**Folding six-rotor drone platform**

**Who and why**
- Survey, inspection and rescue crews drive to a site, fly one of several payloads and move on.
- They need a drone that packs small, lifts a heavy camera and flies for an hour.

**Flight**
- Hexacopter, 850 mm across opposite motors.
- 5.8 kg ready to fly without payload; 3 kg of payload.
- 65 minutes' hover without payload, drawing no more than 545 W.
- If one battery fails, it still flies home with the payload.
- Centimetre-grade satellite position, and a heading that does not rely on a compass.

**Handling**
- Packed with its landing gear on: at most 500 × 420 × 520 mm.
- One person makes it ready in five minutes without tools.
- Room for a payload 300 mm tall under the nose.
- With the arms spread, each motor mount takes 62 N downward, as when someone leans on it.

**Environment**
- Rain and dust: IP45.

**Must fit**
- Batteries charge in our existing field charger. Its slots take six-cell packs of 149 × 98 × 58 mm: 23.1 V, 12.8 Ah, 1.39 kg.

**Business**
- 600 aircraft a year.
- Works cost under EUR 3,500 with batteries, without payload.
- We are a small drone maker and assemble by hand. We have no composites shop, and tooling must pay for itself within three years.

The designer's answer:

**What it must lift, and for how long**

545 W for 65 minutes is 590 Wh. One pack holds 23.1 V × 12.8 Ah = 296 Wh, so the aircraft carries two, 2.78 kg together. My parts list adds up to about 6.05 kg, to be confirmed on the scales. With payload that is 9.05 kg, or 89 N.

I add one load case of my own: a landing at three times full weight, 133 N on each of two legs.

**Rotors too large for one plane**

Large discs save power. In a regular hexagon 850 mm across, neighbouring motors stand 425 mm apart. That allows propellers of about 410 mm. Ideal hover power goes as one over diameter, so 437 mm propellers need 6 % less.

I take 437 mm and hang the two side motors upside down. The side rotors stand 406 mm from their neighbours, so the discs overlap in plan, but the blades run 90 mm apart in height. The rear pair shares a plane and keeps about 16 mm between tips.

The inverted pods also leave clear tops for the two satellite antennas, 840 mm apart, which give the heading.

Each motor drives its propeller directly. It should give 28 N at 6,600 rpm for 0.53 N m, within its 0.6 N m peak. Six give 168 N, 1.9 times full weight. Hovering loaded takes about 0.28 N m on average. The payload hangs 128 mm ahead of the middle and the packs lie 45 mm behind it, so each front motor lifts about 1.8 N more and needs 0.31 N m, against 0.35 N m rated. At 340 rpm/V a nearly empty pack of 19.8 V gives only 6,730 rpm without load, so the reserve shrinks late in a flight.

The motors lean 3° round their arms. At 14.8 N of lift that adds 14.8 × sin 3° × 0.42 m = 0.33 N m of yaw per rotor, more than the propeller's own torque.

**Arms that fold down**

Folded level along the body, the corner arms would overlap and take 590 mm: each reaches 353 mm from a hinge 58 mm off centre. Folded down, they hang within the skids' outline. The skids then set the packed length and width. The side hinges are rolled 12° so that their arms pass the legs, and the blades fold on pins.

**Locking a hinge without play**

62 N at a corner motor, 325 mm from its hinge, is 20 N m. An over-centre latch is quicker, but it adds small metal parts to each of six arms and needs adjusting. I use a moulded collar with a 30 × 3 thread. It screws onto the stub and pulls the arm's aluminium root against the stub's end through a cone, which takes up the play. Opening takes four turns.

The top of the flange lies 17 mm above the hinge pin, so collar and pin each see at least 1.2 kN. Half of that across the pin's 3.6 mm neck is 58 MPa; even twice as much is modest for hardened 420 stainless, which yields above 1,000 MPa. The 22 × 1 mm carbon tube sees 17 N m where it leaves the root: 52 MPa, where such tube bears 300 or more.

A disc spring brakes the unlocked hinge with an estimated 0.8 N m. The arm's outer end, about 0.24 kg, pulls with 0.77 N m and the tube adds a little, so the arm may sink when the collar opens but does not fall freely.

**A frame of two plates**

Three arms meet in one cluster on each side. Milled from aluminium, 1,200 clusters a year would eat into the cost aim. They are moulded in 30 % glass-filled nylon, and one shape serves both sides.

Two 2 mm aluminium plates clamp the clusters through metal sleeves, so the screws do not squeeze the nylon. With three rotors at full thrust the plates carry 21.5 N m over 31 mm, or 690 N. At the bolt holes beside the windows that is 20 MPa; the alloy yields at about 275. The cover can therefore be a plain 1.8 mm PC-ABS shell. The hull is one too, with ribbed bosses in its floor that carry the payload mount.

**Two packs, one knob**

Each pack feeds the power board through its own switch. Loaded hover on one pack takes about 46 A, or 44 A at the brief's weight, and a pack gives 64 A. Both slide in from the tail onto fixed sockets. A half-turn knob wedges them home, with a ball plunger as stop and detent.

The knob alone should not hold two packs over people, so each pack has its own catch: a 2 mm aluminium plate on a lug under the bay's mouth, turned up behind the pack by hand and braked by a disc spring. It stands 0.5 mm off the pack, which so stays plugged in if the knob fails. Three times a pack's weight, 41 N, bends the plate with at most 120 MPa, under half its yield.

**Legs and payload**

The arm plane stands 424 mm above the ground, which leaves 366 mm under the screw heads of the payload shoe. Each leg leans 30° and plugs into a nylon socket under the battery bay, with the arms' root and collar. A hard landing tries to spread the sockets with 133 N × 152 mm = 20 N m. Two aluminium straps hold them together below, at about 470 N each.

The payload slides into an acetal shoe on a plate hung from four silicone dampers. Rubber alone should not hold a camera over people, so a pin through each damper catches the plate if the rubber tears. Only one acetal catch keeps the payload from sliding out forward; the shoe needs a second lock, which isn't in the model yet.

**Keeping water out and letting heat out**

The hull, pods and packs are closed with foam gaskets, silicone plugs and vent membranes. Silicone flaps cover the sockets on top. The radio makes up to 8 W, so it hangs under an aluminium duct floor with a heat sink and two fans above. That duct lies outside the sealed room and drains through the nose grille. Each motor's drive board presses a gap pad on its aluminium pod cover, in the rotor's wind.

**Making 600 a year**

Repetition helps to pay for the moulds: eight collars, six pods and two clusters per aircraft. Plastic parts are moulded with draft and simple slides. The collars' inner threads and the holes for the hinge pins must be true, so they are cut afterwards. Sheet metal is laser-cut.

Moulded carbon arms would need a shop we lack, so the arms, legs and skids are bought round tube, cut and bonded. Cross pins set each angle. The corner tube has holes for both leans, so one drilled tube serves all four corners.

Motors, fans, radio, receiver, connectors and cells are bought.

**Wiring, assembly and service**

Two 16 AWG wires and a signal pair run through each arm, over the hinge pin, with slack for the fold. They end in plugs small enough to pass the arm's bores, so a drive board is changed without soldering.

Without a fuse, a short at a hinge would draw all that the packs can give through these wires. Each arm therefore has a 25 A fuse on the power board, and its drive is set to draw no more than 22 A. At 50 A the fuse opens within 5 s, in which the copper warms by about 40 K. That it breaks a short on two full packs is to be tested.

Sockets and the lower plate go into the hull first, then power board, clusters and upper plate. Arms follow, then pods, flight board, payload mount, bay and legs. The cover arrives with its cooler and port board fitted. Propellers, packs, knob and the packs' catches come last.

**Check against the brief**

The model that follows lacks the payload shoe's second lock and the changes named below; all of them hold up its release.

- 850 mm across: met on the corner diagonals; missed by 10 mm across the sides, at 840 mm. Each side tube must grow by 5 mm.
- 5.8 kg: missed; about 6.05 kg. The mouldings and tube roots must lose 0.25 kg plus what the other changes add; their strength has to be worked out again.
- 3 kg payload: lift suffices on paper, at 1.9 times full weight; to be tested, above all with low packs, as are the hull's floor and the nylon leg sockets in a hard landing.
- 65 minutes at 545 W: missed. At an estimated 53 % overall efficiency, 6.05 kg needs about 580 W. That empties the packs in 61 minutes, with no reserve. At 5.8 kg it would need 580 × (5.8 / 6.05)^1.5 = 544 W and just last 65 minutes, again to empty packs. It hangs on that weight and on the estimated efficiency, which a hover test must confirm. To land with charge left it must get lighter still, or the buyer be asked whether 65 minutes may end on empty packs.
- One battery failed: enough for a loaded hover, with 54 of 64 A even at 19.8 V, not for hard manoeuvres; the switching is to be tested. The way home isn't shown: a full pack lasts 17 minutes, a half-full one 8, so the charge at which to turn back has to be worked out.
- Position and heading: to be tested.
- Packed size: met; 437 × 365 × 470 mm over skids and cover, of 500 × 420 × 520 mm.
- Five minutes without tools: to be tested. Six collars at four turns each, with their catches, take most of it.
- 300 mm payload: met; 366 mm.
- 62 N on a motor mount: tube and pin have margin; the nylon pod, collar and cluster are to be tested.
- IP45: missed at the motors, which are open to a 1 mm wire and rely on varnished windings, and at the payload's contacts, which have no seal; to be tested on hull, pods and packs. The motors need potted windings, mesh finer than 1 mm and a gap below 1 mm between bell and base, then a heat test; the contacts need potting behind, a soft lip round them that the payload's foot can slide over, and a cap when unused.
- Charger fit: met in size; 149 × 98 × 58 mm. Cap screws would stand 2.4 mm proud at the connector's end, so countersunk ones lie flush there, in a wall thickened from 1.5 to 2 mm. The plug's flange is 0.5 mm thinner, which keeps its contacts in place. That they meet the charger's own is to be checked on one.
- EUR 3,500, and tooling paid back in three years: not costed; parts, labour and moulds must be priced first. Moulded clusters, bought tube and repeated parts serve it.

One weak spot could bring the aircraft down on people. Each arm's lock depends on a single thread; every collar needs a catch against turning back, which costs some set-up time, and its thread a load test when worn. The catch has to hold wherever a worn thread lets the collar stop, and its shape has to be worked out.

design.py (build123d, millimetres) builds the pieces and their assembly, and ends with product, the parts list, where each made piece names the folder of its shop programs. Its other words: bodies: what moves as one, the first standing still; joins: how the copies of a body hold; joints: a tree, each at 0 in the pose drawn; stops: copies that meet at the end of a range; followers: pushed along until they touch; cables: drawn only; order: each copy with the way it comes from, and how far; show: about six seconds of the product at work; limbs: a latch, tab or flap that bends as part of its piece; carries: the load of its use; yearly: how many are made in a year; spec: the ratings, loads, sizes and flows of such a product; drives: what moves each axis; tools: tool points with their payload; balances: it walks, flies, swims or balances. Part 1 of 4:

FILE: design.py
"""Folding survey hexacopter, 850 mm across the motors. The nose points to -y; the two side rotors hang inverted."""

import functools
import math

from build123d import *


def both(points):
    """The points and their mirror images in x; a half outline becomes a whole one."""
    return [*points, *[(-p[0], *p[1:]) for p in reversed(points) if p[0]]]


def four(x, y, *radius):
    """The corners of a centred rectangle."""
    return both([(x, y, *radius), (x, -y, *radius)])


def span(x0, x1, y0, y1, *radius):
    """The corners of a rectangle."""
    return [(x0, y0, *radius), (x1, y0, *radius), (x1, y1, *radius), (x0, y1, *radius)]


def polar(radius, angle):
    return radius * math.cos(math.radians(angle)), radius * math.sin(math.radians(angle))


def hexagon(flats):
    return [polar(flats / math.sqrt(3), angle) for angle in range(0, 360, 60)]


def slope(angle):
    return math.tan(math.radians(angle))


CUT, KEEP, CENTRE = Mode.SUBTRACT, Mode.INTERSECT, [(0, 0)]

# Mouldings and fasteners
WALL = 1.8
DRAFT, FINE_DRAFT = 1, 0.6
M2_HOLE, M25_HOLE, M3_CLOSE, M3_HOLE, M4_CLOSE = 2.4, 2.9, 3.2, 3.4, 4.1
PILOT, FILLED_PILOT, PILOT_DEEP, PILOT_BOSS = 1.8, 1.9, 7.5, 5  # for 2.2 thread-forming screws
M25_INSERT, M3_INSERT, INSERT_L, INSERT_BOSS = 3.5, 4, 5, 8  # heat-set inserts
BOARD_T = 1.6
SEAL_SQUEEZE = 0.25  # a side, on silicone lips and plugs

# Fuselage; its heights count from the plane of the arms
ARM_Z = 424
RIM = both([(29.5, 120, 1), (33.5, 128, 3.4), (63.5, 116, 10), (63.5, -96, 12), (34, -120, 10), (22, -120, 3.4), (18, -114.5, 1)])
TAIL_Y, NOSE_Y = RIM[0][1], RIM[6][1]
SEAM_Z, HULL_Z, HULL_R = 20, -26, 2.4
GASKET_T, GASKET_W, GASKET_GAP = 2, 3.2, 1.4
HULL_TOP, HULL_FLOOR = SEAM_Z - GASKET_GAP, HULL_Z + WALL
RIM_SCREW_X, RIM_SCREW_Z, RIM_SCREW_WELL, RIM_BOSS = 55, 23.5, 5.6, 6.5
HULL_SCREWS = both([(42, 116), (RIM_SCREW_X, 56), (RIM_SCREW_X, -55), (43.5, -102.5)])
RIM_SCREWS = HULL_SCREWS + both([(RIM_SCREW_X, 0)])
BOSS_CORE_D, BOSS_CORE_Z = 4.6, 11.5  # the tall bosses are cored from below
GROMMET_Z, GROMMET_D, LEAD_D = -18, 6, 3

# Top cover
LEDGE, SKIRT_Z, LEDGE_Z, LEDGE_LEAN = both([(0, 141), (63.5, 116), (63.5, -96), (0, -148)]), 25, 31.5, 70
LEDGE_PANEL, LEDGE_PANEL_DEEP = [(50, 107), (60.5, 103), (60.5, -86.5), (50, -83)], 0.5
LEDGE_RIBS_X, LEDGE_RIB = (53.2, 57.4), [(-1, 103), (1, 102.3), (1, -82.5), (-1, -81)]
DECK = both([(35.5, 135), (35.5, 113, 3), (48.5, 107, 6), (48.5, 63, 6), (37.5, 57, 3), (37.5, 42, 3), (48.5, 34, 6), (48.5, -91, 6), (25, -108, 3), (25, -130)])
DECK_Z, DECK_LEAN = 30, 10
RIDGE_Z, ROOF_FALL, HIP_Y, HIP_FALL = 44, 8, 96, 17
CROWN = both([(10.5, 34.5, 4), (15, 45), (19, 44.2), (19, -19, 6), (42, -38), (42, -89), (21.5, -104.5), (21.5, -128)])
CROWN_Z, CROWN_LEAN, CROWN_RAMP_Y, CROWN_RAMP, NOSE_BEVEL = 46, 15, 34, 20, 1.2
CREASE = both([(1.7, 55), (1.7, 96), (34, 110.9), (34, 112.3), (0, 96.7)])
SHOULDER = [(15, 45), (34, 41), (44, 33.5), (19, 38)]
LOUVRE_X, LOUVRE_OPEN_X = (28, 43), (33, 42)
LOUVRE_Y, LOUVRE_PITCH, LOUVRE_RIB, LOUVRES, LOUVRE_SLANT = 83.5, 6.8, 1.8, 5, 4
MEMBRANE, MEMBRANE_X = four(7.5, 20, 2), 36.5
FLAP = [(23, 37, 4), (45.5, 24, 4), (45.5, -29, 4), (23, -16, 4)]
FLAP_STRIP = [(24.5, 27.5, 1), (31.5, 24.5, 1), (31.5, -12.5, 1), (24.5, -9.5, 1)]
FLAP_T, FLAP_SINK, FLAP_LEDGE, FLAP_BARB = 1.4, 0.8, 2.5, 0.5
PORT = [*FLAP[:2], (FLAP[2][0], *FLAP[3][1:]), FLAP[3]]  # the opening ends short of the flap's anchored corner
FLAP_ANCHOR, ANCHOR_D, ANCHOR_HEAD = (38.5, -19), 3, 4.8
FLAP_WELL, NAIL_GRIP, NAIL_GRIP_H = [(23, 38.2, 4), (45.5, 25.2, 4), *FLAP[2:]], [(30, 34), (41, 27.6), (40, 25.2), (29, 31.6)], 0.7  # a nail lifts the rear edge
GROOVE_W, GROOVE_DEEP, GROOVE_PITCH, CHEVRON = 1.8, 0.7, 4.2, 0.8
MIDDLE_GROOVES, MIDDLE_BREAKS, MIDDLE_END = 5, (-16, -39, -57, -75), -107
SIDE_GROOVES, SIDE_GROOVE_Y, GROOVE_PIT = 4, (-35, -94.5), 1.6
BUTTON_Y, BUTTON = 45.5, both([(10.5, 6.2, 2.5), (7, -6.2, 2.5)])
BUTTON_TOP, BUTTON_PLAY = 45.5, 0.3
BUTTON_FLANGE_Z, BUTTON_SLEEVE_Z, BUTTON_TRAVEL = 39.2, 40.7, 0.25
OUTLET_X, OUTLET_Z, GRILLE_POINT, GRILLE_SLOTS, GRILLE_SILL = 17, 42, 6, 6, 3

# Cooling duct under the cover's nose
DUCT = both([(48.5, -38), (48.5, -91), (15, -115.2), (15, -125)])
DUCT_FLOOR = both([(27, -37.5, 1), (27, -31.5, 2), (49.5, -31.5, 3), (49.5, -91.5, 3), (21, -112.6, 2)])
DUCT_GASKET, DUCT_GASKET_T, DUCT_GASKET_GAP = both([(49.5, -37.5, 1), (49.5, -91.5, 3), (20.5, -112.5, 3)]), 1.5, 1
DUCT_Z, DUCT_FLOOR_T, DUCT_RIB, DUCT_POST_L, DUCT_WELL = 22.5, 1.5, 1.2, 18, 2.5
DUCT_POSTS = both([(31.5, -35), (31.5, -93)])
FAN_X, FAN_Y, FAN_S, FAN_T, FAN_P, FAN_BORE, FAN_HUB = 24.5, -60, 30, 10, 24, 27.6, 16
FANS = both([(FAN_X, FAN_Y)])
FAN_SCREWS = four(FAN_X + FAN_P / 2, FAN_P / 2)
FAN_SHROUD, FAN_SHROUD_LAP, FAN_PLAY = span(8, 43.5, -16.5, 16.5), 1.5, 0.15
FAN_LEADS = both([(16, -101)])
SINK_W, SINK_Y, SINK_H, SINK_BASE, FIN_T, FIN_PITCH, FINS, SINK_RAIL = 80, (-22, 18), 9, 1.5, 1, 4, 15, 7
RADIO_H, RADIO_Y = 10, (-30, 18)

# Frame and boards
PLATE_X, PLATE_Y, PLATE_T = 59.5, 38, 2
FRAME_BOLT_X, FRAME_BOLT_Y = (54, 36.5), 32
FRAME_BOLTS = [p for x in FRAME_BOLT_X for p in four(x, FRAME_BOLT_Y)]
FRAME_SLEEVE, MOTOR_SLEEVE = (M3_CLOSE, 5), (M3_CLOSE, 4.5)  # bore and outside; they keep the screws' clamp off the nylon
PLATE_WINDOWS = [four(17, 26, 5), span(23, 46, -26, 26, 5), span(-46, -23, -26, 26, 5)]
BOARD_POSTS, PRESS_HOLE, STANDOFF_L, BOBBIN_L = four(20, 31.5), 4.2, 8, 6
POWER_BOARD = both([(28, 36, 2), (28, -37, 1), (42, -37, 2), (42, -78, 2)])
ARM_SOCKET_X, ARM_SOCKET_PITCH, ARM_SOCKET, ARM_PLUG_L, ARM_PINS = 22, 17, (12, 15, 6), 9, [(-3, y) for y in (-5, 0, 4, 6)]
ARM_WIRES, COAX_D = [(2.4, "red", -1), (2.4, "black", 0), (1.6, "white", 1)], 1.1  # diameter, colour, lane
WIRE_PITCH, NECK_COAX_Z, POD_WIRE_Z, POD_COAX_Z = 5, 7, 4, -2.5
SLACK_STEP, SLACK_WAVE = 36, 6  # the wires snake in the tube, 11 longer than it, for the fold
ARM_PIN_HOLE, WIRE_HOLE, FEED_HOLE, TAB_HOLE = 1.9, 2.15, 3.5, 4.4
PLUG_KEY = [(-6.5, 1), (6.5, 1), (6.5, 5), (-5, 5), (-6.5, 3.5)]
PORT_LEAD, PORT_PLUG_Y, RADIO_LEAD_Y, PAYLOAD_LEAD_Y = (8, 31.5), 47, -52, -74
VOLTS, MOTOR_AMPS, FULL_AMPS, PACK_AMPS = 23.1, 22, 44, 64
FLIGHT_BOARD = four(25, 36, 3)
PORT_BOARD = both([(27, 56, 2), (27, 38, 2), (42, 28, 2), (42, -28, 2)])
PORT_BOARD_Z, PORT_SCREWS = 29.5, both([(12, -20), (12, 20), (22, 50)])
SWITCH_W, SWITCH_H, SWITCH_HB, SWITCH_BUTTON, SWITCH_PY, SWITCH_LEG, SWITCH_SPAN = 6, 7, 3.5, 3.5, 4.5, 0.7, 9
RECEIVER_Y, RECEIVER_Z, RECEIVER_H, RECEIVER_SCREWS = 84, -18, 6, four(25, 16)
LINK_ANTENNA_Y = -76

# Arms: side of the fuselage, heading, cluster centre to pin, to motor, lean round the arm, inverted, turns anticlockwise from above
CLUSTER_X, SPREAD, LEAN = 80, 67.5, 3
SIDE_PIN, SIDE_REACH, CORNER_PIN, CORNER_REACH = 50, 340, 63, 388
ARMS = {
    "right": (1, 0, SIDE_PIN, SIDE_REACH, LEAN, True, True),
    "rear right": (1, SPREAD, CORNER_PIN, CORNER_REACH, -LEAN, False, False),
    "rear left": (-1, 180 - SPREAD, CORNER_PIN, CORNER_REACH, LEAN, False, True),
    "left": (-1, 180, SIDE_PIN, SIDE_REACH, -LEAN, True, False),
    "front left": (-1, 180 + SPREAD, CORNER_PIN, CORNER_REACH, LEAN, False, True),
    "front right": (1, -SPREAD, CORNER_PIN, CORNER_REACH, -LEAN, False, False),
}
TUBE_D, TUBE_WALL, GLUE_GAP = 22, 1, 0.1
CROSS_PIN_D, CROSS_PIN_L, CROSS_PIN_SEAT = 2.5, 26, 2.6  # a dowel clocks and secures each bonded tube end; its hole in nylon
ROOT_PIN_AT, POD_PIN_AT, TEE_PIN_AT = 26, 42, 23

# Arm cluster, from the point where its three arms meet
NECK_X, NECK_Y, NECK_Z, NECK_WALL, NECK_EDGE = -30, 30, 14.5, 2.2, 2.5
FLANGE_X, FLANGE_Y = (-19.3, -16.7), 47
GUSSET, GUSSET_T = [(-17, 46.5), (4, 39), (4, 29), (-43.5, 29), (-43.5, 35), (-19, 45)], 2.4
BAY_SCREW_X, BAY_SCREW_Y = 68.5, 37
STUB_D, STUB_BORE, CHEEK_Y, CROTCH = 28, 22, 14.3, (27.5, 13.5, 2.5)
CHEEK = [(0, -23, 6), (-6, -21, 5.5), (-13, -12, 4)]  # height, and from and to along the arm
HUB_FLOOR_Y = 26  # the neck's floor runs on, this wide, under the three stubs
BULKHEAD_T, BULKHEAD_WAY, BULKHEAD_WAY_Z = 2.6, 13, 3.5  # ties a corner stub's walls and stops the folded arm
BRACE_BLEND, BULKHEAD_WAY_L = 2, 16  # two braces as thick, at 45 degrees, carry the stop's load from the bulkhead's middle to the walls
NECK_SEAL_L, NECK_SEAL_T, TUBE_PLUG_T = 5, 2, 4

# Hinge; lengths count along the arm from the pin
PIN_D, PIN_DROP, PIN_PLAY = 4, 3, 0.04  # the pin lies below the arm's axis
SIDE_ROLL = 12  # the side hinges are rolled round their arms, which so fold past the legs
PIN_HEAD_D, PIN_HEAD_H, PIN_L, PIN_THREAD_D = 9, 3, 35, 3
PIN_STEP_D, PIN_HEAD_Y, PIN_KEY, PIN_KEY_DEEP = 6, CHEEK_Y + 0.2, 3, 2.2  # the pin's step bears on the tongue, its head on nothing
PIN_SHANK, PIN_WASHER = 28, (3.2, 9, 1)  # the shank ends inside the cheek
DISC_D, DISC_BORE, DISC_T, DISC_FREE, DISC_GAP = 8, 3.2, 0.5, 0.7, 0.55  # draws the tongue onto the nut's cheek: 350 N brake the fold with 0.8 N m
BRAKE_PAD, BRAKE_PAD_PLAY = [(-8.5, 7), (6.8, 7), (6.5, -3), (2.5, -10), (-8.5, -10)], 0.3
PIN_RELIEF, PIN_NECK = (2.3, 1.2), (3.6, 0.8)  # run-outs for the thread and the grinding wheel
THREAD_D, THREAD_ROOT_D, NUT_ROOT_D, THREAD_LEAD = 30, 28.2, 30.4, 3  # shallow trapezoidal thread 30 x 3
THREAD_ROOT_W, THREAD_FLANK, THREAD_RELIEF = 1.35, 15, (10, 13)
THREAD_BACKLASH = 0.26  # taken up on the pulling flanks
THREAD_FROM, STUB_END, STUB_RELIEF, SLOT_FROM = 7.5, 17, 14, -7.9  # below the pin the end leans back, for the flange to swing past
TONGUE_D, TONGUE_FLAT, FLAT_TO, ROOT_BORE = 21.6, 9, 8, 14
EAR, WIRE_SLOT = [(-11, 4), (-1, -5.5), (7, -5.5), (11, -1.5)], 12
ROOT_FLANGE_D, ROOT_FLANGE, CONE_END = 28, (STUB_END, 28.5), 31.5  # the collar clamps the flange on the stub's end
SLEEVE_D, SLEEVE_END, TUBE_SEAT, LEAD_IN = 24.8, 49.5, 19.5, 0.4
O_RING_D, O_RING_CORD, O_RING_GROOVE_D, O_RING_GROOVE = 24.5, 1.5, 27.2, (26.5, 28.5)  # from the collar's mouth; it rides on the root's sleeve
COLLAR_MOUTH, COLLAR_L, COLLAR_D, COLLAR_TURNS, COLLAR_PLAY = 7, 45, 36, 4, 0.2
NUT_START = STUB_END - COLLAR_MOUTH - 3.5 * THREAD_LEAD + THREAD_BACKLASH / 2
COLLAR_SKIN = [(18, 0), (17.9, 4.5), (16.9, 5.2), (16, 40), (15.2, 43), (13.4, 45)]
COLLAR_RIBS, COLLAR_RIB_STEP, COLLAR_RIB_END = 6, 9, 38
FOLD, CORNER_PARK, BLADE_PARK = 90, 78, 15  # packed, the corner arms stop short of the side pods, and the side blades point clear of the legs

# Motor pod, from where the motor's axis crosses the arm's
POD_D, POD_Z, POD_FLOOR = 56, 14, 3
POD_PAD, POD_PAD_TOP = (0.8, 9), 6
SOCKET_AF, SOCKET_END, SOCKET_SEAT, SOCKET_WAY, SOCKET_LIP = 26, 56, 27.5, 17, (0.5, 1.8)
CAP_SCREWS = [polar(23.5, angle) for angle in (40, 122, -122, -40)]
CAP_D, CAP_T, CAP_LAND, CAP_HOLE, CAP_SKIRT, POD_GASKET_T, POD_GASKET_BORE = 55, 1.5, 1, 14, 1.5, 1.5, 49.4
RADOME = [(20.3, 0), (16.4, 8, 24), (13.7, 44.5, 2.4)]
LENS = [(10, 0), (9.9, 1.5), (6.5, 6.5, 4)]
FET_H, GAP_PAD, GAP_PAD_T, GAP_PAD_GAP = 1, span(7, 13.5, -17.5, 17.5), 1.5, 1.2  # leads the transistors' heat into the pod's cover
DRIVE_D, DRIVE_Z, DRIVE_SCREWS = 49, GAP_PAD_GAP + FET_H + BOARD_T - POD_Z - CAP_LAND, [(0, 20), (0, -20)]
DRIVE_FEED_X, PHASE_X, PHASE_PITCH, PHASE_WAY, BULLET_H = -16, 19, 6, 3.2, 7
DRIVE_FEEDS, PHASE_LEADS = [(DRIVE_FEED_X, PHASE_PITCH), (DRIVE_FEED_X, 0)], [(PHASE_X, k * PHASE_PITCH) for k in (1, 0, -1)]
DRIVE_ENDS = [*DRIVE_FEEDS, (DRIVE_FEED_X, -7)]  # plus, minus and the signal plug

# Motor: four M3 on a 25 circle below, two M3 18 apart and a 4 pilot above
MOTOR_D, MOTOR_H, MOTOR_BASE_D, SPOKES, SPOKE_W = 54, 25, 50, 12, 3.2
MOTOR_SCREWS = [polar(12.5, angle) for angle in (45, 135, 225, 315)]
STATOR_D, STACK, SLOTS, MAGNETS = 46, (8, 16), 24, 28
SHAFT_D, BEARING_D, BEARING_W, BEARINGS_Z, BEARING_TUBE = 5, 11, 5, (1.5, 13.5), 15  # 685 bearings
PROP_SCREWS, PROP_PILOT = [(0, 9), (0, -9)], 4

# Propeller, 17 x 5.8 inches; a row is radius, leading edge, trailing edge, thickness, blade angle
PIVOT_R, PIVOT_D, BLADE_ROOT_D, BLADE_ROOT_T = 20, 5, 12.5, 4.4
BLADE = [(23.5, 4.4, 4.4, 4, 0), (28, 5.2, 4.6, 3.9, 4), (38, 7.5, 7.1, 3.6, 14), (54, 10.2, 12, 3.3, 20), (75, 12.7, 16.1, 3.1, 17), (105, 15, 17.4, 2.8, 12.5),
         (135, 14.8, 16, 2.5, 10), (165, 13, 13.5, 2.1, 8), (192, 10, 9.6, 1.7, 7), (208, 7.3, 6.4, 1.4, 6.5), (218.5, 4.8, 3.7, 1.2, 6)]
BLADE_LAND = 0.7  # blunt trailing edge
PIVOTS = [(0, PIVOT_R), (0, -PIVOT_R)]
BAR_W, BAR_END_D, BAR_T, BAR_NECK_R, BAR_BOSS_D, BAR_BOSS_H, BAR_ACCESS = 11, 14.5, 3, 4, 11.5, 1, 6.5
PIVOT_HEAD, PIVOT_HEAD_H, PIVOT_HEAD_PLAY, PIVOT_SINK, PIVOT_PLAY, PIVOT_TAP = four(4, 2.7, 2), 1.5, 0.15, 1.5, 0.1, 5.5
BLADE_FOLD, INVERTED_BLADE_FOLD = 133, 134  # until it meets the hub
BLADE_WASHER = (5.3, 10, 1)
WAVE_T, WAVE_FREE, WAVE_GAP = 0.25, 1, 0.6  # wave washer: strip, free and fitted height
BLADE_Z = BAR_T + BLADE_WASHER[2] + BLADE_ROOT_T / 2
UPPER_BAR_Z = BLADE_Z + BLADE_ROOT_T / 2 + WAVE_GAP
PIVOT_L = UPPER_BAR_Z + BAR_T - PIVOT_HEAD_H - PIVOT_SINK

# Battery, lying on its side: x toward the tail, y up, z toward the lid
PACK_L, PACK_H, PACK_W, PACK_WALL, PACK_SEAM = 149, 98, 58, 1.5, 54
PACK = four(PACK_L / 2, PACK_H / 2, 4)
PACK_X, PACK_Y, PACK_PLAY = 30.3, 45, 0.5
PACK_Z = HULL_Z - PACK_PLAY - PACK_H / 2
CELLS, CELL_T, CELL_X, CELL_H, CELL_LINKS_Z = 6, 7.5, (-59.5, 71.5), 93, 30
PAD, PAD_Y, PAD_T, PACK_BOARD = span(-50, 65, -7, 7, 3), 36, 12, four(71.5, 26, 2)  # soft strips beside the board press the cells down
SWELL, LID_TONGUE = 5, 3  # free room under the board, for cells that grow by a tenth
PACK_BOARD_Z = PACK_WALL + CELLS * CELL_T + SWELL
STAKES, STAKE_POST, STAKE_D, STAKE_HEAD = [(-68.3, 0), (-30.5, -22), (-3, 22), (50, 23), (50, -23)], 4, 2, (3.6, 0.5)  # the board hangs on the lid
PLUG_Y, PLUG_W, PLUG_H, PLUG_DEEP, TAB_X, TAB_Y, TAB_PITCH = 38, 24, 11, 7, -63, -13, 12
PLUG_SCREWS, PLUG_FLANGE, PLUG_FLANGE_T, PLUG_MOUTH = both([(17, 0)]), four(20, 7.5, 1), 3.5, four(10.5, 4, 1.8)
PLUG_SEAT, PLUG_LAND, PLUG_SINK, PLUG_SCREW_L = 2, 50, 1.25, 3.9  # the case's wall is thicker behind the plug, for countersunk screws; up to where; their heads' depth
PLUG_PLAY, PLUG_FUNNEL, SOCKET_TAPER = 0.3, 0.8, 1.2  # together they catch a pack that is 2.3 off
SOCKET_GASKET, SOCKET_GASKET_T, SOCKET_GAP = four(14, 7, 2), 6, 2.9  # seals the contacts, and presses the pack on the latch
BALANCE_PLUG = (-18, -21.5)
TABS = [(TAB_X, y + way * TAB_PITCH / 2) for y in (TAB_Y, -TAB_Y) for way in (-1, 1)]  # plus and minus of the cells, then of the plug
GAUGE_X, GAUGE, GAUGE_LAMPS, GAUGE_KEY_Y = 63, four(8, 23.5, 3), (19, 12.5, 6, -0.5), -13
LAMP, GAUGE_KEY = four(2.6, 1.1, 1), four(5.5, 5, 1.5)
LATCH_Z, LATCH_D, LATCH_FLAT, LATCH_FACET, LATCH_RIM, LATCH_DOME, LATCH_RIB = -17, 43, 8.5, 16, 6.5, 8.1, 7
LATCH_SHOULDER, LATCH_HOLE, LATCH_WASHER, LATCH_PLAY, LATCH_RAMP = 8, 5.2, (5.3, 15, 0.5), 0.1, (6, 1.3)
LATCH_PLATE, LATCH_PLATE_T = span(-20, 9, -12, 6, 3), 6
DETENT_R, PLUNGER_D, PLUNGER_L, BALL_D, BALL_STROKE = 13, 5, 12, 3, 0.9  # one ball plunger is the knob's stop and detent at both ends

# Battery bay and sockets
BAY_X, BAY_FLOOR, RAIL_H, RAIL_GAUGE, DIVIDER_H = 61.6, 2, 2.4, 36, 22
BAY_Z = PACK_Z - PACK_H / 2 - 0.1 - RAIL_H - BAY_FLOOR
BAY_FRONT, BAY_BACK = PACK_Y - PACK_L / 2 - 0.1 - WALL, PACK_Y + PACK_L / 2
BAY_PLAN = both([(BAY_X, BAY_BACK + 10), (BAY_X, BAY_FRONT, 3.5)])
BAY_SLOPE = [(48, HULL_Z + 1), (98, BAY_Z + 28, 10), (BAY_BACK + 1, BAY_Z + 28), (BAY_BACK + 1, HULL_Z + 1)]
BAY_EAR, BAY_EAR_T = span(60, 74, -44.5, 44.5, 1), 3
BAY_WING = [(2, -44), (28, -43.6), (55, -29)]  # the side walls run on under the front screws: depth, and how far
FINGER_Z = -68  # a finger pushes each pack out through the front wall's notch
PACK_CATCH, PACK_CATCH_T, PACK_CATCH_GAP = span(-4.5, 4.5, -4.5, 22, 3), 2, 0.5  # each pack's own catch stands up behind it
PACK_CATCH_Z, PACK_LUG_T = BAY_Z - 5.5, 4
FEED_Y, FEED_PITCH, FEED_SCREW = -43, 10, 14
TERMINAL_D, TERMINAL_H, TERMINALS = 6, STANDOFF_L - NECK_Z - PLATE_T - HULL_Z, both([(FEED_PITCH / 2, 0)])
FEED_SIGNAL, PACK_LEAD_D = (14, -57), 4
FEED_SCREWS = both([(PACK_X - FEED_SCREW, FEED_Y), (PACK_X + FEED_SCREW, FEED_Y)])

# Legs
SKID_X, SKID_L, SKID_D, LEG_LEAN, STRUT_L, STRUT_SEAT = 206, 365, 20, 30, 277, 12
SKID_CAP_D, SKID_CAP_L, SKID_CAP_END, SKID_CAP_RIB, SKID_CAP_BORE = 25, 24, 3, 3.4, SKID_D - 0.8
TEE_D, TEE_L, TEE_SOCKET_D, TEE_SOCKET_L, TEE_TONGUE_L, TEE_TONGUE_W = 24.5, 38, 26, 36, 86, 11
YOKE_X, YOKE_Y, YOKE_T, YOKE_SOCKET_D, YOKE_WEB = 60, 31, 3, 26.6, 24
YOKE_SCREWS, YOKE_PAD_X, YOKE_PAD_T = four(54, 25), 43, 5.5  # outside the braces the flange is thicker
TIE_Z, TIE, TIE_T, TIE_BOLTS = -23, four(33, 6.5, 4), 2, both([(11, 0), (26, 0)])  # a strap on each side ties the legs
TIE_BAR, TIE_BAR_T = [(0.3, -16), (45, -16), (47, -24), (38, -30), (2, -30), (0.3, -27)], 6

# Payload mount, from the middle of the fork
FORK_Y, FORK_Z, FORK_T, FORK_ARM, FORK_HUB_D = -128, -34, 4, 5.5, 32
CUP_X, CUP_Y, CUP_D, CUP_BORE, CUP_DEEP = 48.5, 42, 18, 14, 2
CUPS = four(CUP_X, CUP_Y)
FORK_RINGS, FORK_RING_W, FORK_BAR_Y, FORK_SPOKE = (25, 31), 2, -19, -20
FORK_SCREWS, FORK_TAIL_W, FORK_EYES, FORK_WAY = both([(24, 21), (24, 69)]), 7, (13, 9), (0, 2)
NOSE_CAP_D, NOSE_CAP_Y, NOSE_CAP_H, NOSE_CAP_R, NOSE_CAP_SCREWS = 41, (-17, 13.5), 20, 3.5, both([(12, 0)])
DAMPER_D, DAMPER_H, DAMPER_NECK, DAMPER_HEAD, DAMPER_BORE, DAMPER_GRIP = 16, 9, 10, (13.6, 2), 4.6, (3.6, 3)  # 60 Shore A
SAFETY_HEAD, SAFETY_D, SAFETY_L = (13, 1.5), 4, 25
SAFETY_GROOVE, SAFETY_CLIPS = (3.2, 0.65), (21.3, 23)  # two clips hold the washer that catches a falling payload
PAYLOAD_T, SHOE_SCREWS, PAYLOAD_WINDOW = 3, four(17.5, 16), four(8.5, 2.5, 2)
SHOE_X, SHOE_Y, SHOE_BASE, SHOE_H, SHOE_SLOT, SHOE_LIP = 18, 19, 3.5, 9, 15, (3, 2.5)
SHOE_BACK, SHOE_KEY, SHOE_RAMP, SHOE_FLARE = 16.5, 4, (5, 1.5), 0.7  # one groove is shorter: a foot that is turned round doesn't latch
CATCH, CATCH_T, CATCH_HOOK = both([(7.5, -4), (7.5, -27, 1), (3.5, -27), (3.5, -30, 1)]), 1.5, 1.2
CONTACTS, CONTACTS_Y, CONTACT_POLES, CONTACT_PITCH = four(9, 3, 1), 10, 8, 2  # one row, so that no pad wipes another's contact


# Features that many pieces share

def shrunk(points, by):
    """The corners of an outline, (x, y) or (x, y, radius), moved inward."""
    corners = [Vector(p[0], p[1]) for p in points]
    sides = [(b - a).normalized() for a, b in zip(corners, corners[1:] + corners[:1])]
    hand = math.copysign(1, sum(corners[k - 1].cross(c).Z for k, c in enumerate(corners)))
    moved = []
    for k, point in enumerate(points):
        a, b = sides[k - 1], sides[k]
        corner = corners[k] + Vector(0, 0, hand).cross(a + b) * (by / (1 + a.dot(b)))
        radius = [max(r - by * math.copysign(1, a.cross(b).Z * hand), 0.2) for r in point[2:]]
        moved.append((corner.X, corner.Y, *radius))
    return moved


def outline(points, plane=Plane.XY, inset=0):
    """A sketch with these corners, rounded where they have a radius."""
    corners = shrunk(points, inset)
    if sum(a[0] * b[1] - a[1] * b[0] for a, b in zip(corners, corners[1:] + corners[:1])) < 0:
        corners.reverse()
    with BuildSketch(plane) as sketch:
        Polygon(*[c[:2] for c in corners], align=None)
        for x, y, radius in (c for c in corners if len(c) > 2):
            fillet(sketch.vertices().sort_by_distance((x, y, 0))[0], radius)
    return sketch.sketch


def prism(points, z0, z1, taper=0, inset=0, mode=Mode.ADD, plane=Plane.XY):
    """Extrudes an outline from z0 to z1; its sides lean in by the taper."""
    with BuildPart(mode=Mode.PRIVATE) as body:
        extrude(outline(points, plane.offset(z0), inset), z1 - z0, dir=plane.z_dir)
        if taper:
            sides = [face for face in body.faces() if abs(face.normal_at().dot(plane.z_dir)) < 0.5]
            draft(sides, plane.offset(z0), taper if z1 > z0 else -taper)
    return body.part if mode == Mode.PRIVATE else add(body.part, mode=mode)


def parted(points, z0, z1, taper=DRAFT, plane=Plane.XY):
    """A prism that narrows both ways from a mould's parting at z = 0."""
    for z in (z0, z1):
        prism(points, 0, z, taper, plane=plane)


def turned(profile, mode=Mode.ADD, plane=Plane.XZ):
    """Revolves (radius, height) corners about the plane's upright axis."""
    return revolve(outline(profile, plane), Axis(plane.origin, plane.y_dir), mode=mode)


def pegs(places, d, z0, z1, taper=0, mode=Mode.ADD, plane=Plane.XY):
    """Round bosses, d across at z0, that narrow toward z1 by the taper."""
    height = abs(z1 - z0)
    with Locations(*[plane.location * Location((x, y, (z0 + z1) / 2), (0 if z1 > z0 else 180, 0, 0)) for x, y in places]):
        return Cone(d / 2, d / 2 - height * slope(taper), height, mode=mode) if taper else Cylinder(d / 2, height, mode=mode)


def holes(places, d, z0, z1, taper=0, plane=Plane.XY):
    pegs(places, d, z0, z1, taper, CUT, plane)


def at(x=0, y=0, z=0, turn=0):
    """A level plane with its origin there."""
    return Plane(Location((x, y, z), (0, 0, turn)))


def roof(side):
    """The plane of one side of the cover's roof."""
    return Plane(Location((0, 0, RIDGE_Z), (0, side * ROOF_FALL, 0)))


def hull_wall(x, y, z, heading):
    """A plane on the hull's leaning wall below the rim's point x, y; its normal points out."""
    return Plane(Location((x, y, HULL_TOP), (0, 0, heading - 90)) * Rot(-90 - DRAFT, 0, 0) * Pos(0, HULL_TOP - z, 0))


ALONG, OVER = Rot(0, 90, 0), Rot(180, 0, 0)  # lays a piece's z along an arm, its x downward; turns a piece over
LATCH_SEAT, GROMMET_SEAT = hull_wall(0, TAIL_Y, LATCH_Z, 90), hull_wall(0, NOSE_Y, GROMMET_Z, -90)
PLUNGER_SEAT = hull_wall(-DETENT_R, TAIL_Y, LATCH_Z, 90)
ARM_SOCKETS = [Location((side * ARM_SOCKET_X, round(math.sin(math.radians(heading))) * ARM_SOCKET_PITCH, BOARD_T), (0, 0, 90 - 90 * side)) for side, heading, *_ in ARMS.values()]
NECK_WIRE_Z = STANDOFF_L - NECK_Z - PLATE_T + BOARD_T + ARM_SOCKET[2] / 2
NUT_SIDES = [-1 if heading % 180 > 90 else 1 for _, heading, *_ in ARMS.values()]
STUBS = [(Rot(0, 0, heading) * Pos(pin, 0, 0) * Rot(SIDE_ROLL * inverted, 0, 0), pin, hand)
         for (side, heading, pin, _, _, inverted, _), hand in zip(ARMS.values(), NUT_SIDES) if side > 0]
SIDE_STUB, *CORNER_STUBS = (place for place, *_ in STUBS)
FEET = [Rot(0, 0, turn) * Location((SKID_X, 0, SKID_CAP_D / 2), (0, -LEG_LEAN, 0)) for turn in (0, 180)]
LEG_ROOTS = [foot * Pos(0, 0, STRUT_SEAT + STRUT_L + TUBE_SEAT) * OVER for foot in FEET]
YOKE_SOCKET = Pos(0, 0, -ARM_Z - BAY_Z) * LEG_ROOTS[0]


# Fuselage

@functools.cache
def cover_form(inset):
    """The cover's faceted outside, or the same form further in."""
    low, high = SEAM_Z - 2, CROWN_Z + 1
    with BuildPart() as crown:
        prism(CROWN, CROWN_Z - inset, DECK_Z + 5, -CROWN_LEAN, inset * slope(45 - CROWN_LEAN / 2))
        split(bisect_by=Plane(Location((0, CROWN_RAMP_Y, CROWN_Z), (-CROWN_RAMP, 0, 0))).offset(-inset), keep=Keep.BOTTOM)
    with BuildPart() as form:
        prism(four(70, 140), low, high)
        for facet in (roof(1), roof(-1), Plane(Location((0, HIP_Y, RIDGE_Z), (-HIP_FALL, 0, 0)))):
            split(bisect_by=facet.offset(-inset), keep=Keep.BOTTOM)
        add(crown.part)
        prism(DECK, low, high, DECK_LEAN, inset - (DECK_Z - low) * slope(DECK_LEAN), KEEP)
        prism(LEDGE, low - inset, LEDGE_Z - inset, LEDGE_LEAN, -(SKIRT_Z - low) * slope(LEDGE_LEAN))
        prism(RIM, SEAM_Z - inset / 2, high, DRAFT, inset, KEEP)
    return form.part


def dash(x, top, bottom, top_slant, bottom_slant):
    """A stretch of groove with slanted ends, on both sides of the crown."""
    half = GROOVE_W / 2
    corners = [(x + u, y + u * slant * CHEVRON) for u, y, slant in ((-half, top, top_slant), (half, top, top_slant), (half, bottom, bottom_slant), (-half, bottom, bottom_slant))]
    return [outline(on_side(corners, side), at(z=CROWN_Z)).face() for side in (1, -1)]


def side_grooves():
    """Each outer groove's x, and the y of its two ends."""
    return [(FAN_X + k * GROOVE_PITCH, SIDE_GROOVE_Y[0] - CHEVRON * k * GROOVE_PITCH, SIDE_GROOVE_Y[1] + CHEVRON * k * GROOVE_PITCH) for k in range(SIDE_GROOVES)]


def air_grooves():
    """The herringbone of grooves on the crown."""
    grooves = [face for x, top, bottom in side_grooves() for face in dash(x, top, bottom, -1, 1)]
    for k in range(MIDDLE_GROOVES):
        x = (k + 0.5) * GROOVE_PITCH
        breaks = [y - CHEVRON * x for y in MIDDLE_BREAKS] + [MIDDLE_END + CHEVRON * max(x - 2 * GROOVE_PITCH, 0)]
        for top, bottom in zip(breaks, breaks[1:]):
            grooves += dash(x, top - GROOVE_W / 2, bottom + GROOVE_W / 2, -1, int(k > 1) if bottom == breaks[-1] else -1)
    return grooves


def groove_pits():
    """The outer grooves end in deeper pits."""
    return [face for x, top, bottom in side_grooves() for face in dash(x, top, top - GROOVE_PIT, -1, -1) + dash(x, bottom + GROOVE_PIT, bottom, 1, 1)]


def air_inlets():
    """Where the grooves cross the fans' blades they go through."""
    lines = [(k + 0.5) * GROOVE_PITCH for k in range(MIDDLE_GROOVES)] + [FAN_X + k * GROOVE_PITCH for k in range(SIDE_GROOVES)]
    with BuildSketch() as inlets:
        for x in (x for x in lines if abs(x - FAN_X) < FAN_BORE / 2):
            outer, inner = (math.sqrt(max((d / 2) ** 2 - (x - FAN_X) ** 2, 1)) for d in (FAN_S, FAN_HUB - 2))
            with Locations(*both([(x, FAN_Y + way * (outer + inner) / 2) for way in (1, -1)])):
                Rectangle(GROOVE_W, outer - inner)
    return inlets.sketch


def louvre_cells(x0, x1):
    """The five cells of a louvre bank; the end ones are cut on the slant."""
    cells = []
    for k in range(LOUVRES):
        y, half = LOUVRE_Y + (k - LOUVRES // 2) * LOUVRE_PITCH, (LOUVRE_PITCH - LOUVRE_RIB) / 2
        more = [LOUVRE_SLANT * (LOUVRE_X[1] - 3 - x) / (LOUVRE_X[1] - LOUVRE_X[0]) for x in (x0, x1)]
        first, last = k == 0, k == LOUVRES - 1
        cells.append([(x0, y - half - first * more[0]), (x1, y - half - first * more[1]), (x1, y + half + last * more[1]), (x0, y + half + last * more[0])])
    return cells


def on_side(points, side):
    return [(side * p[0], *p[1:]) for p in points]


def on_roof(shapes, level, inset=0):
    """Outlines of the right side, laid on both sides of the roof."""
    return [outline(on_side(shape, side), roof(side).offset(level), inset).face() for side in (1, -1) for shape in shapes]


def make_top_cover():
    up, post_z = (0, 0, 1), DUCT_Z + DUCT_POST_L
    ribs = [span(LOUVRE_X[0] - 1.5, LOUVRE_X[1], y - 0.7, y + 0.7, 0.6) for y in (LOUVRE_Y + (k - LOUVRES / 2) * LOUVRE_PITCH for k in range(1, LOUVRES))]
    shroud_z = DUCT_Z + SINK_H + FAN_T - FAN_SHROUD_LAP
    with BuildPart() as inside:
        prism(DUCT, DUCT_Z + DUCT_GASKET_GAP, CROWN_Z, -FINE_DRAFT)  # wall of the cooling duct
        prism(DUCT, DUCT_Z, CROWN_Z, FINE_DRAFT, DUCT_RIB, CUT)
        for side in (1, -1):  # a shroud round each fan keeps its exhaust from its intake
            prism(on_side(FAN_SHROUD, side), shroud_z, CROWN_Z, -FINE_DRAFT, plane=at(0, FAN_Y))
            prism(four(FAN_S / 2, FAN_S / 2, 2.5), shroud_z, CROWN_Z, FINE_DRAFT, -FAN_PLAY, CUT, at(side * FAN_X, FAN_Y))
        for x, top, bottom in side_grooves():  # the wall follows the pits
            pegs(both([(x, top - GROOVE_PIT / 2), (x, bottom + GROOVE_PIT / 2)]), 3.6, CROWN_Z - WALL - GROOVE_DEEP, CROWN_Z, -DRAFT)
        pegs(RIM_SCREWS, INSERT_BOSS, SEAM_Z, LEDGE_Z, -DRAFT)
        pegs(DUCT_POSTS, RIM_BOSS, post_z, CROWN_Z, -CROWN_LEAN)
        pegs(PORT_SCREWS, PILOT_BOSS, PORT_BOARD_Z + BOARD_T, CROWN_Z, -FINE_DRAFT)
        prism(BUTTON, BUTTON_SLEEVE_Z, CROWN_Z, -DRAFT, -BUTTON_PLAY - DUCT_RIB, plane=at(0, BUTTON_Y))  # the button seals in this sleeve
        add(cover_form(WALL / 2), mode=KEEP)
    with BuildPart() as crease:
        prism(CREASE, DECK_Z, CROWN_Z)
        add(cover_form(GROOVE_DEEP), mode=CUT)
    with BuildPart() as panels:
        for side in (1, -1):
            prism(on_side(LEDGE_PANEL, side), SKIRT_Z, LEDGE_Z)
            for x in LEDGE_RIBS_X:
                prism(on_side(LEDGE_RIB, side), SKIRT_Z, LEDGE_Z, mode=CUT, plane=at(side * x))
        add(cover_form(LEDGE_PANEL_DEEP), mode=CUT)
    with BuildPart() as cover:
        add(cover_form(0))
        add([crease.part, panels.part], mode=CUT)
        prism(both([RIM[6][:2], RIM[5][:2], (RIM[5][0], FORK_Y)]), CROWN_Z - 2 * NOSE_BEVEL, CROWN_Z, -45, NOSE_BEVEL - (CROWN_Z - SEAM_Z) * slope(DRAFT), CUT)
        add(cover_form(WALL), mode=CUT)
        add(inside.part)
        holes(RIM_SCREWS, RIM_SCREW_WELL, RIM_SCREW_Z, LEDGE_Z, -DRAFT)
        holes(RIM_SCREWS, M25_HOLE, SEAM_Z, RIM_SCREW_Z)
        holes(DUCT_POSTS, 4.4, CROWN_Z - DUCT_WELL, CROWN_Z, -DRAFT)
        holes(DUCT_POSTS, M2_HOLE, post_z, CROWN_Z)
        holes(PORT_SCREWS, PILOT, PORT_BOARD_Z, PORT_BOARD_Z + 9)
        prism(four(OUTLET_X, 4), SEAM_Z, OUTLET_Z, DRAFT, mode=CUT, plane=at(0, NOSE_Y))  # air outlet
        prism(BUTTON, BUTTON_FLANGE_Z, CROWN_Z, inset=-BUTTON_PLAY, mode=CUT, plane=at(0, BUTTON_Y))
        extrude(on_roof([SHOULDER], -GROOVE_DEEP), 2 * GROOVE_DEEP, dir=up)
        extrude(on_roof(louvre_cells(*LOUVRE_X), -FLAP_SINK), 1.5, dir=up, mode=CUT)
        for side in (1, -1):
            prism(on_side(FLAP_WELL, side), -FLAP_SINK, 1, -40, -0.3, CUT, roof(side))
            x, y, z = roof(side).from_local_coords((side * FLAP_ANCHOR[0], FLAP_ANCHOR[1], -(FLAP_SINK + WALL) / 2))
            holes([(x, y)], ANCHOR_D, z - WALL, z + WALL)
        extrude(on_roof([PORT], -WALL - 0.2, FLAP_LEDGE) + on_roof(louvre_cells(*LOUVRE_OPEN_X), -WALL - 0.2, 0.4), 3, dir=up, mode=CUT)
        extrude(on_roof(ribs, -0.2), FLAP_SINK + 0.2, dir=up)
        extrude(air_grooves(), -GROOVE_DEEP, dir=up, mode=CUT)
        extrude(groove_pits(), -2 * GROOVE_DEEP, dir=up, mode=CUT)
        extrude(Pos(0, 0, CROWN_Z) * air_inlets(), -WALL - 0.5, mode=CUT)
    return cover.part


@functools.cache
def hull_form(inset):
    with BuildPart() as form:
        prism(RIM, HULL_TOP, HULL_Z + inset, DRAFT, inset)
        fillet(form.edges().group_by(Axis.Z)[0], HULL_R - inset)
    return form.part


def boss_webs(width, inset, z0, z1, taper):
    """Blocks from the hull's tall bosses to a line so far inside its rim."""
    line = outline(RIM, inset=inset).wire()
    reaches = [line.closest_points((x, y, 0))[0] - Vector(x, y) for x, y in HULL_SCREWS]
    return [prism(span(0, reach.length, -width / 2, width / 2), z0, z1, taper, mode=Mode.PRIVATE, plane=at(*boss, turn=math.degrees(math.atan2(reach.Y, reach.X))))
            for boss, reach in zip(HULL_SCREWS, reaches)]

def make_hull():
    fork, receiver = at(0, FORK_Y), at(0, RECEIVER_Y)
    with BuildPart() as hull:
        add(hull_form(0))
        add(hull_form(WALL), mode=CUT)
        prism(four(70, FLANGE_Y + 0.1), -NECK_Z - 0.1, SEAM_Z, -FINE_DRAFT, mode=CUT)  # notches for the clusters
        pegs(HULL_SCREWS, RIM_BOSS, SEAM_Z, HULL_FLOOR, -FINE_DRAFT)
        add(boss_webs(RIM_BOSS - 0.1, WALL - 0.4, BOSS_CORE_Z + WALL, HULL_FLOOR, -FINE_DRAFT))  # a hollow web ties each tall boss to the wall
        add(boss_webs(BOSS_CORE_D - 0.6, 2 * WALL, HULL_Z, BOSS_CORE_Z, FINE_DRAFT), mode=CUT)
        holes(HULL_SCREWS, M25_INSERT, SEAM_Z, SEAM_Z - INSERT_L - 1.5)
        holes(HULL_SCREWS, BOSS_CORE_D, HULL_Z, BOSS_CORE_Z, FINE_DRAFT)
        pegs(FRAME_BOLTS, INSERT_BOSS, -NECK_Z - PLATE_T, HULL_FLOOR, -DRAFT)
        holes(FRAME_BOLTS, M3_INSERT, -NECK_Z - PLATE_T, HULL_FLOOR, FINE_DRAFT)
        pegs(RECEIVER_SCREWS, PILOT_BOSS, RECEIVER_Z, HULL_FLOOR, -DRAFT, plane=receiver)
        holes(RECEIVER_SCREWS, PILOT, RECEIVER_Z, HULL_FLOOR, plane=receiver)
        pegs(FORK_SCREWS, INSERT_BOSS, FORK_Z + FORK_T, HULL_Z, -DRAFT, plane=fork)
        pegs(FORK_SCREWS, RIM_BOSS + 0.5, HULL_FLOOR, HULL_FLOOR + 3, DRAFT, plane=fork)
        for x, y in FORK_SCREWS[1:3]:  # ribs tie the fork's bosses to the nose
            prism(span(x - 0.6, x + 0.6, RIM[5][1] + WALL, FORK_Y + y), HULL_FLOOR + 8, HULL_FLOOR, -FINE_DRAFT)
        holes(FORK_SCREWS, M3_INSERT, FORK_Z + FORK_T, HULL_FLOOR + 1.2, FINE_DRAFT, fork)
        holes(FEED_SCREWS, M3_HOLE, HULL_Z, HULL_FLOOR)
        for x in (PACK_X, -PACK_X):
            prism(four(FEED_PITCH - 1, 3.5, 3), HULL_Z, HULL_FLOOR, mode=CUT, plane=at(x, FEED_Y))  # the battery terminals' way
        for seat, d in ((LATCH_SEAT, LATCH_HOLE), (PLUNGER_SEAT, LATCH_HOLE), (GROMMET_SEAT, GROMMET_D)):
            holes(CENTRE, d, WALL + 1, -WALL - 1, plane=Plane(seat.origin, z_dir=(0, 1, 0)))
    return hull.part


def make_cover_gasket():
    with BuildPart() as gasket:
        prism(RIM, 0, GASKET_T)
        prism(RIM, 0, GASKET_T, inset=GASKET_W, mode=CUT)
    return gasket.part


def make_right_port_flap():
    through = FLAP_SINK - WALL
    with BuildPart() as flap:
        prism(FLAP, 0, FLAP_T, 30)
        prism(FLAP_STRIP, FLAP_T, FLAP_T + 0.6, 30)
        prism(NAIL_GRIP, 0, NAIL_GRIP_H, mode=CUT)
        prism(PORT, 0, through, inset=FLAP_LEDGE - SEAL_SQUEEZE)  # sealing lip with a barb
        prism(PORT, through, through - 1, 40, FLAP_LEDGE - FLAP_BARB)
        prism(PORT, 0, through - 1, inset=FLAP_LEDGE + 1.2, mode=CUT)
        pegs([FLAP_ANCHOR], ANCHOR_D + SEAL_SQUEEZE, 0, through)  # the open flap hangs on this stud
        pegs([FLAP_ANCHOR], ANCHOR_HEAD, through, through - 2, 30)
    return flap.part


def make_left_port_flap():
    with BuildPart() as flap:
        add(make_right_port_flap())
        mirror(about=Plane.YZ, mode=Mode.REPLACE)
    return flap.part


def make_power_button():
    top, seat = BUTTON_TOP - BUTTON_FLANGE_Z, PORT_BOARD_Z + BOARD_T + SWITCH_H - BUTTON_FLANGE_Z
    with BuildPart() as button:
        prism(BUTTON, 0, top, DRAFT)
        chamfer(button.edges().group_by(Axis.Z)[-1], 0.6)
        prism(BUTTON, 0, 1.2, DRAFT, -1.2)  # flange under the cover
        prism(BUTTON, 0, 2.8, DRAFT, -BUTTON_PLAY - SEAL_SQUEEZE)  # sealing band
        prism(BUTTON, 0, top - 1.5, DRAFT, 1.4, CUT)
        pegs(CENTRE, 5.6, seat - 2.5, top - 1, -DRAFT)
        holes(CENTRE, SWITCH_BUTTON - 0.5, seat - 2.5, seat)  # grips the switch's plunger
        holes(CENTRE, 2.4, seat, top - 1.5, DRAFT)
    return button.part


def make_nose_grille():
    """Its z points forward from the cover's inside wall. The slots reach below the duct's floor, and drain it."""
    height, pitch = OUTLET_Z - SEAM_Z - 0.1, (2 * OUTLET_X - 2) / GRILLE_SLOTS
    sill = DUCT_Z - DUCT_FLOOR_T - SEAM_Z
    with BuildPart() as grille:
        prism(both([(OUTLET_X - 0.05, 0), (OUTLET_X - 0.05 - height * slope(DRAFT), height)]), 0, WALL + GRILLE_POINT, DRAFT)
        prism(both([(OUTLET_X, 0), (OUTLET_X, WALL + 2), (0, WALL + GRILLE_POINT)]), 1, -height - 1, mode=KEEP, plane=Plane.XZ)
        for k in range(GRILLE_SLOTS):
            prism(span(0.7 - pitch / 2, pitch / 2 - 0.7, sill + 0.3, height - 1.5), 0, WALL + GRILLE_POINT, -DRAFT, mode=CUT, plane=at((k + 0.5 - GRILLE_SLOTS / 2) * pitch))
        prism(span(0.3 - OUTLET_X, OUTLET_X - 0.3, 0, sill), 0, -GRILLE_SILL)  # bonded under the duct's floor
    return grille.part


def make_duct_floor():
    with BuildPart() as floor:
        prism(DUCT_FLOOR, 0, DUCT_FLOOR_T)
        holes(DUCT_POSTS, M2_HOLE, 0, DUCT_FLOOR_T)
        holes(FAN_SCREWS, M3_HOLE, 0, DUCT_FLOOR_T, plane=at(0, FAN_Y))
        holes(FAN_LEADS, GROMMET_D, 0, DUCT_FLOOR_T)
    return floor.part


def duct_gasket_outline():
    """A frame that is open toward the grille."""
    mouth, front = OUTLET_X - 1.5, DUCT_GASKET[2][1]
    return both([*DUCT_GASKET[:3], (mouth, front), (mouth, front + GASKET_W), *shrunk(DUCT_GASKET, GASKET_W)[2::-1]])


def make_duct_gasket():
    with BuildPart() as gasket:
        prism(duct_gasket_outline(), 0, DUCT_GASKET_T)
    return gasket.part


def make_heat_sink():
    with BuildPart() as sink:
        with BuildSketch(Plane.XZ.offset(-SINK_Y[1])):
            Rectangle(SINK_W, SINK_BASE, align=(Align.CENTER, Align.MIN))
            with GridLocations(FIN_PITCH, 1, FINS, 1):
                Rectangle(FIN_T, SINK_H, align=(Align.CENTER, Align.MIN))
            with Locations(*both([(FAN_SCREWS[0][0] + way * (SINK_RAIL - SINK_BASE) / 2, 0) for way in (1, -1)])):
                Rectangle(SINK_BASE, SINK_H, align=(Align.CENTER, Align.MIN))  # stouter fins beside the screws
        extrude(amount=SINK_Y[1] - SINK_Y[0])
        holes(FAN_SCREWS, M3_HOLE, 0, SINK_BASE)
    return sink.part


def make_frame_plate():
    with BuildPart() as plate:
        prism(four(PLATE_X, PLATE_Y, 5), 0, PLATE_T)
        for window in PLATE_WINDOWS:
            prism(window, 0, PLATE_T, mode=CUT)
        with BuildSketch():
            with Locations(*both([(PLATE_X, 0)])):
                SlotCenterToCenter(2 * (PLATE_X - RIM_SCREW_X), RIM_BOSS + 0.5)  # locates on the cluster's boss
        extrude(amount=PLATE_T, mode=CUT)
        holes(FRAME_BOLTS, M3_CLOSE, 0, PLATE_T)
        holes(BOARD_POSTS, PRESS_HOLE, 0, PLATE_T)
    return plate.part


# Arms

def cut_thread(root, crest, start, turns):
    """Cuts a right-hand groove about z, from its root's radius to beyond the crest's."""
    half = THREAD_ROOT_W / 2
    wide = half + abs(crest - root) * slope(THREAD_FLANK)
    with BuildPart(mode=Mode.PRIVATE) as groove:
        with BuildLine() as path:
            Helix(THREAD_LEAD, THREAD_LEAD, root)
        sweep(outline([(root, -half), (crest, -wide), (crest, wide), (root, half)], Plane.XZ), path.line, is_frenet=True)
    for k in range(turns):
        add(Pos(0, 0, start + k * THREAD_LEAD) * groove.part, mode=CUT)


@functools.cache
def stub_thread():
    """The end of a stub that takes a collar; its z runs outward from the pin."""
    core, crest = STUB_D / 2 - 0.2, THREAD_D / 2
    with BuildPart() as end:
        turned([(0, THREAD_FROM), (core, THREAD_FROM), (crest, THREAD_FROM + 1), (crest, STUB_END - 1), (core, STUB_END), (0, STUB_END)])
        cut_thread(THREAD_ROOT_D / 2, crest + 0.3, STUB_END - 4 * THREAD_LEAD, 5)
    return end.part


def arch(place, d, deep, lean, x0, x1, taper=0):
    """A round roof on two walls that spread downward by the lean, run along a stub."""
    radius, foot = d / 2, d / 2 + deep * slope(lean)
    with BuildPart(mode=Mode.PRIVATE) as body:
        with BuildSketch(Plane(place * Plane.YZ.location).offset(x0)):
            with BuildLine():
                ThreePointArc((radius, 0), (0, radius), (-radius, 0))
                Polyline((-radius, 0), (-foot, -deep), (foot, -deep), (radius, 0))
            make_face()
        extrude(amount=x1 - x0, taper=taper)
    return body.part


def corner_ways():
    return [arch(place, STUB_BORE, NECK_Z + 2, FINE_DRAFT, -CORNER_PIN, STUB_END + 2) for place in CORNER_STUBS]


def corner_channels():
    """Outside the neck, the corner stubs are open underneath."""
    with BuildPart() as core:
        add(corner_ways())
        prism(four(2 * NECK_Y, HUB_FLOOR_Y), NECK_Z, -2 * NECK_Z, FINE_DRAFT, mode=CUT)
    return core.part


def side_fork():
    return arch(SIDE_STUB, STUB_BORE, NECK_Z + 4, 0, SLOT_FROM, STUB_END + 2, -FINE_DRAFT)


def neck_plan(back, inset=0):
    """The cluster's neck from above; it ends in a chevron along the corner arms."""
    tip = 0.6 - inset / math.sin(math.radians(SPREAD))
    wide = tip + NECK_Y / slope(SPREAD)
    return [(back, -NECK_Y), (wide, -NECK_Y), (tip, 0), (wide, NECK_Y), (back, NECK_Y)]


def neck_core():
    """The room in the neck, in the hub where the stubs meet, and in the side stub."""
    with BuildPart() as core:
        prism(neck_plan(NECK_X), -NECK_Z, NECK_Z)
        add(corner_ways())
        prism(four(NECK_Y - NECK_WALL, NECK_Z - NECK_WALL, 3), NECK_X, NECK_Y, FINE_DRAFT, mode=KEEP, plane=Plane.YZ)
        pegs(CENTRE, STUB_BORE + 0.5, 0, SIDE_PIN + SLOT_FROM, FINE_DRAFT, plane=Plane.YZ)
    return core.part


def cluster_form():
    """The neck and its three stubs, solid."""
    reach, high, half = CROTCH
    with BuildPart() as walls:  # the corner stubs' deep walls
        add(arch(Location(), STUB_D, NECK_Z, -FINE_DRAFT, -CORNER_PIN, THREAD_FROM))
        split(bisect_by=Plane((CHEEK[1][2], 0, 0), z_dir=(1, 0, -0.15)), keep=Keep.BOTTOM)
    with BuildPart() as form:
        parted(neck_plan(NECK_X), -NECK_Z, NECK_Z)
        chamfer([e for e in form.edges().filter_by(Axis.X) if e.center().Z > 1], NECK_EDGE)
        for place, pin, _ in STUBS:
            turned(span(0, STUB_D / 2, -pin, THREAD_FROM), plane=Plane(place * Rot(0, 0, -90)))
        for place, way in zip(CORNER_STUBS, (1, -1)):
            add(place * walls.part)
            with BuildSketch(Plane.XZ.rotated((0, 0, way * SPREAD / 2))):  # blend in the crotch
                Ellipse(reach, high)
            extrude(amount=half, both=True)
    return form.part


def cluster_posts():
    return [(x - CLUSTER_X, y) for x, y in FRAME_BOLTS if x > 0]
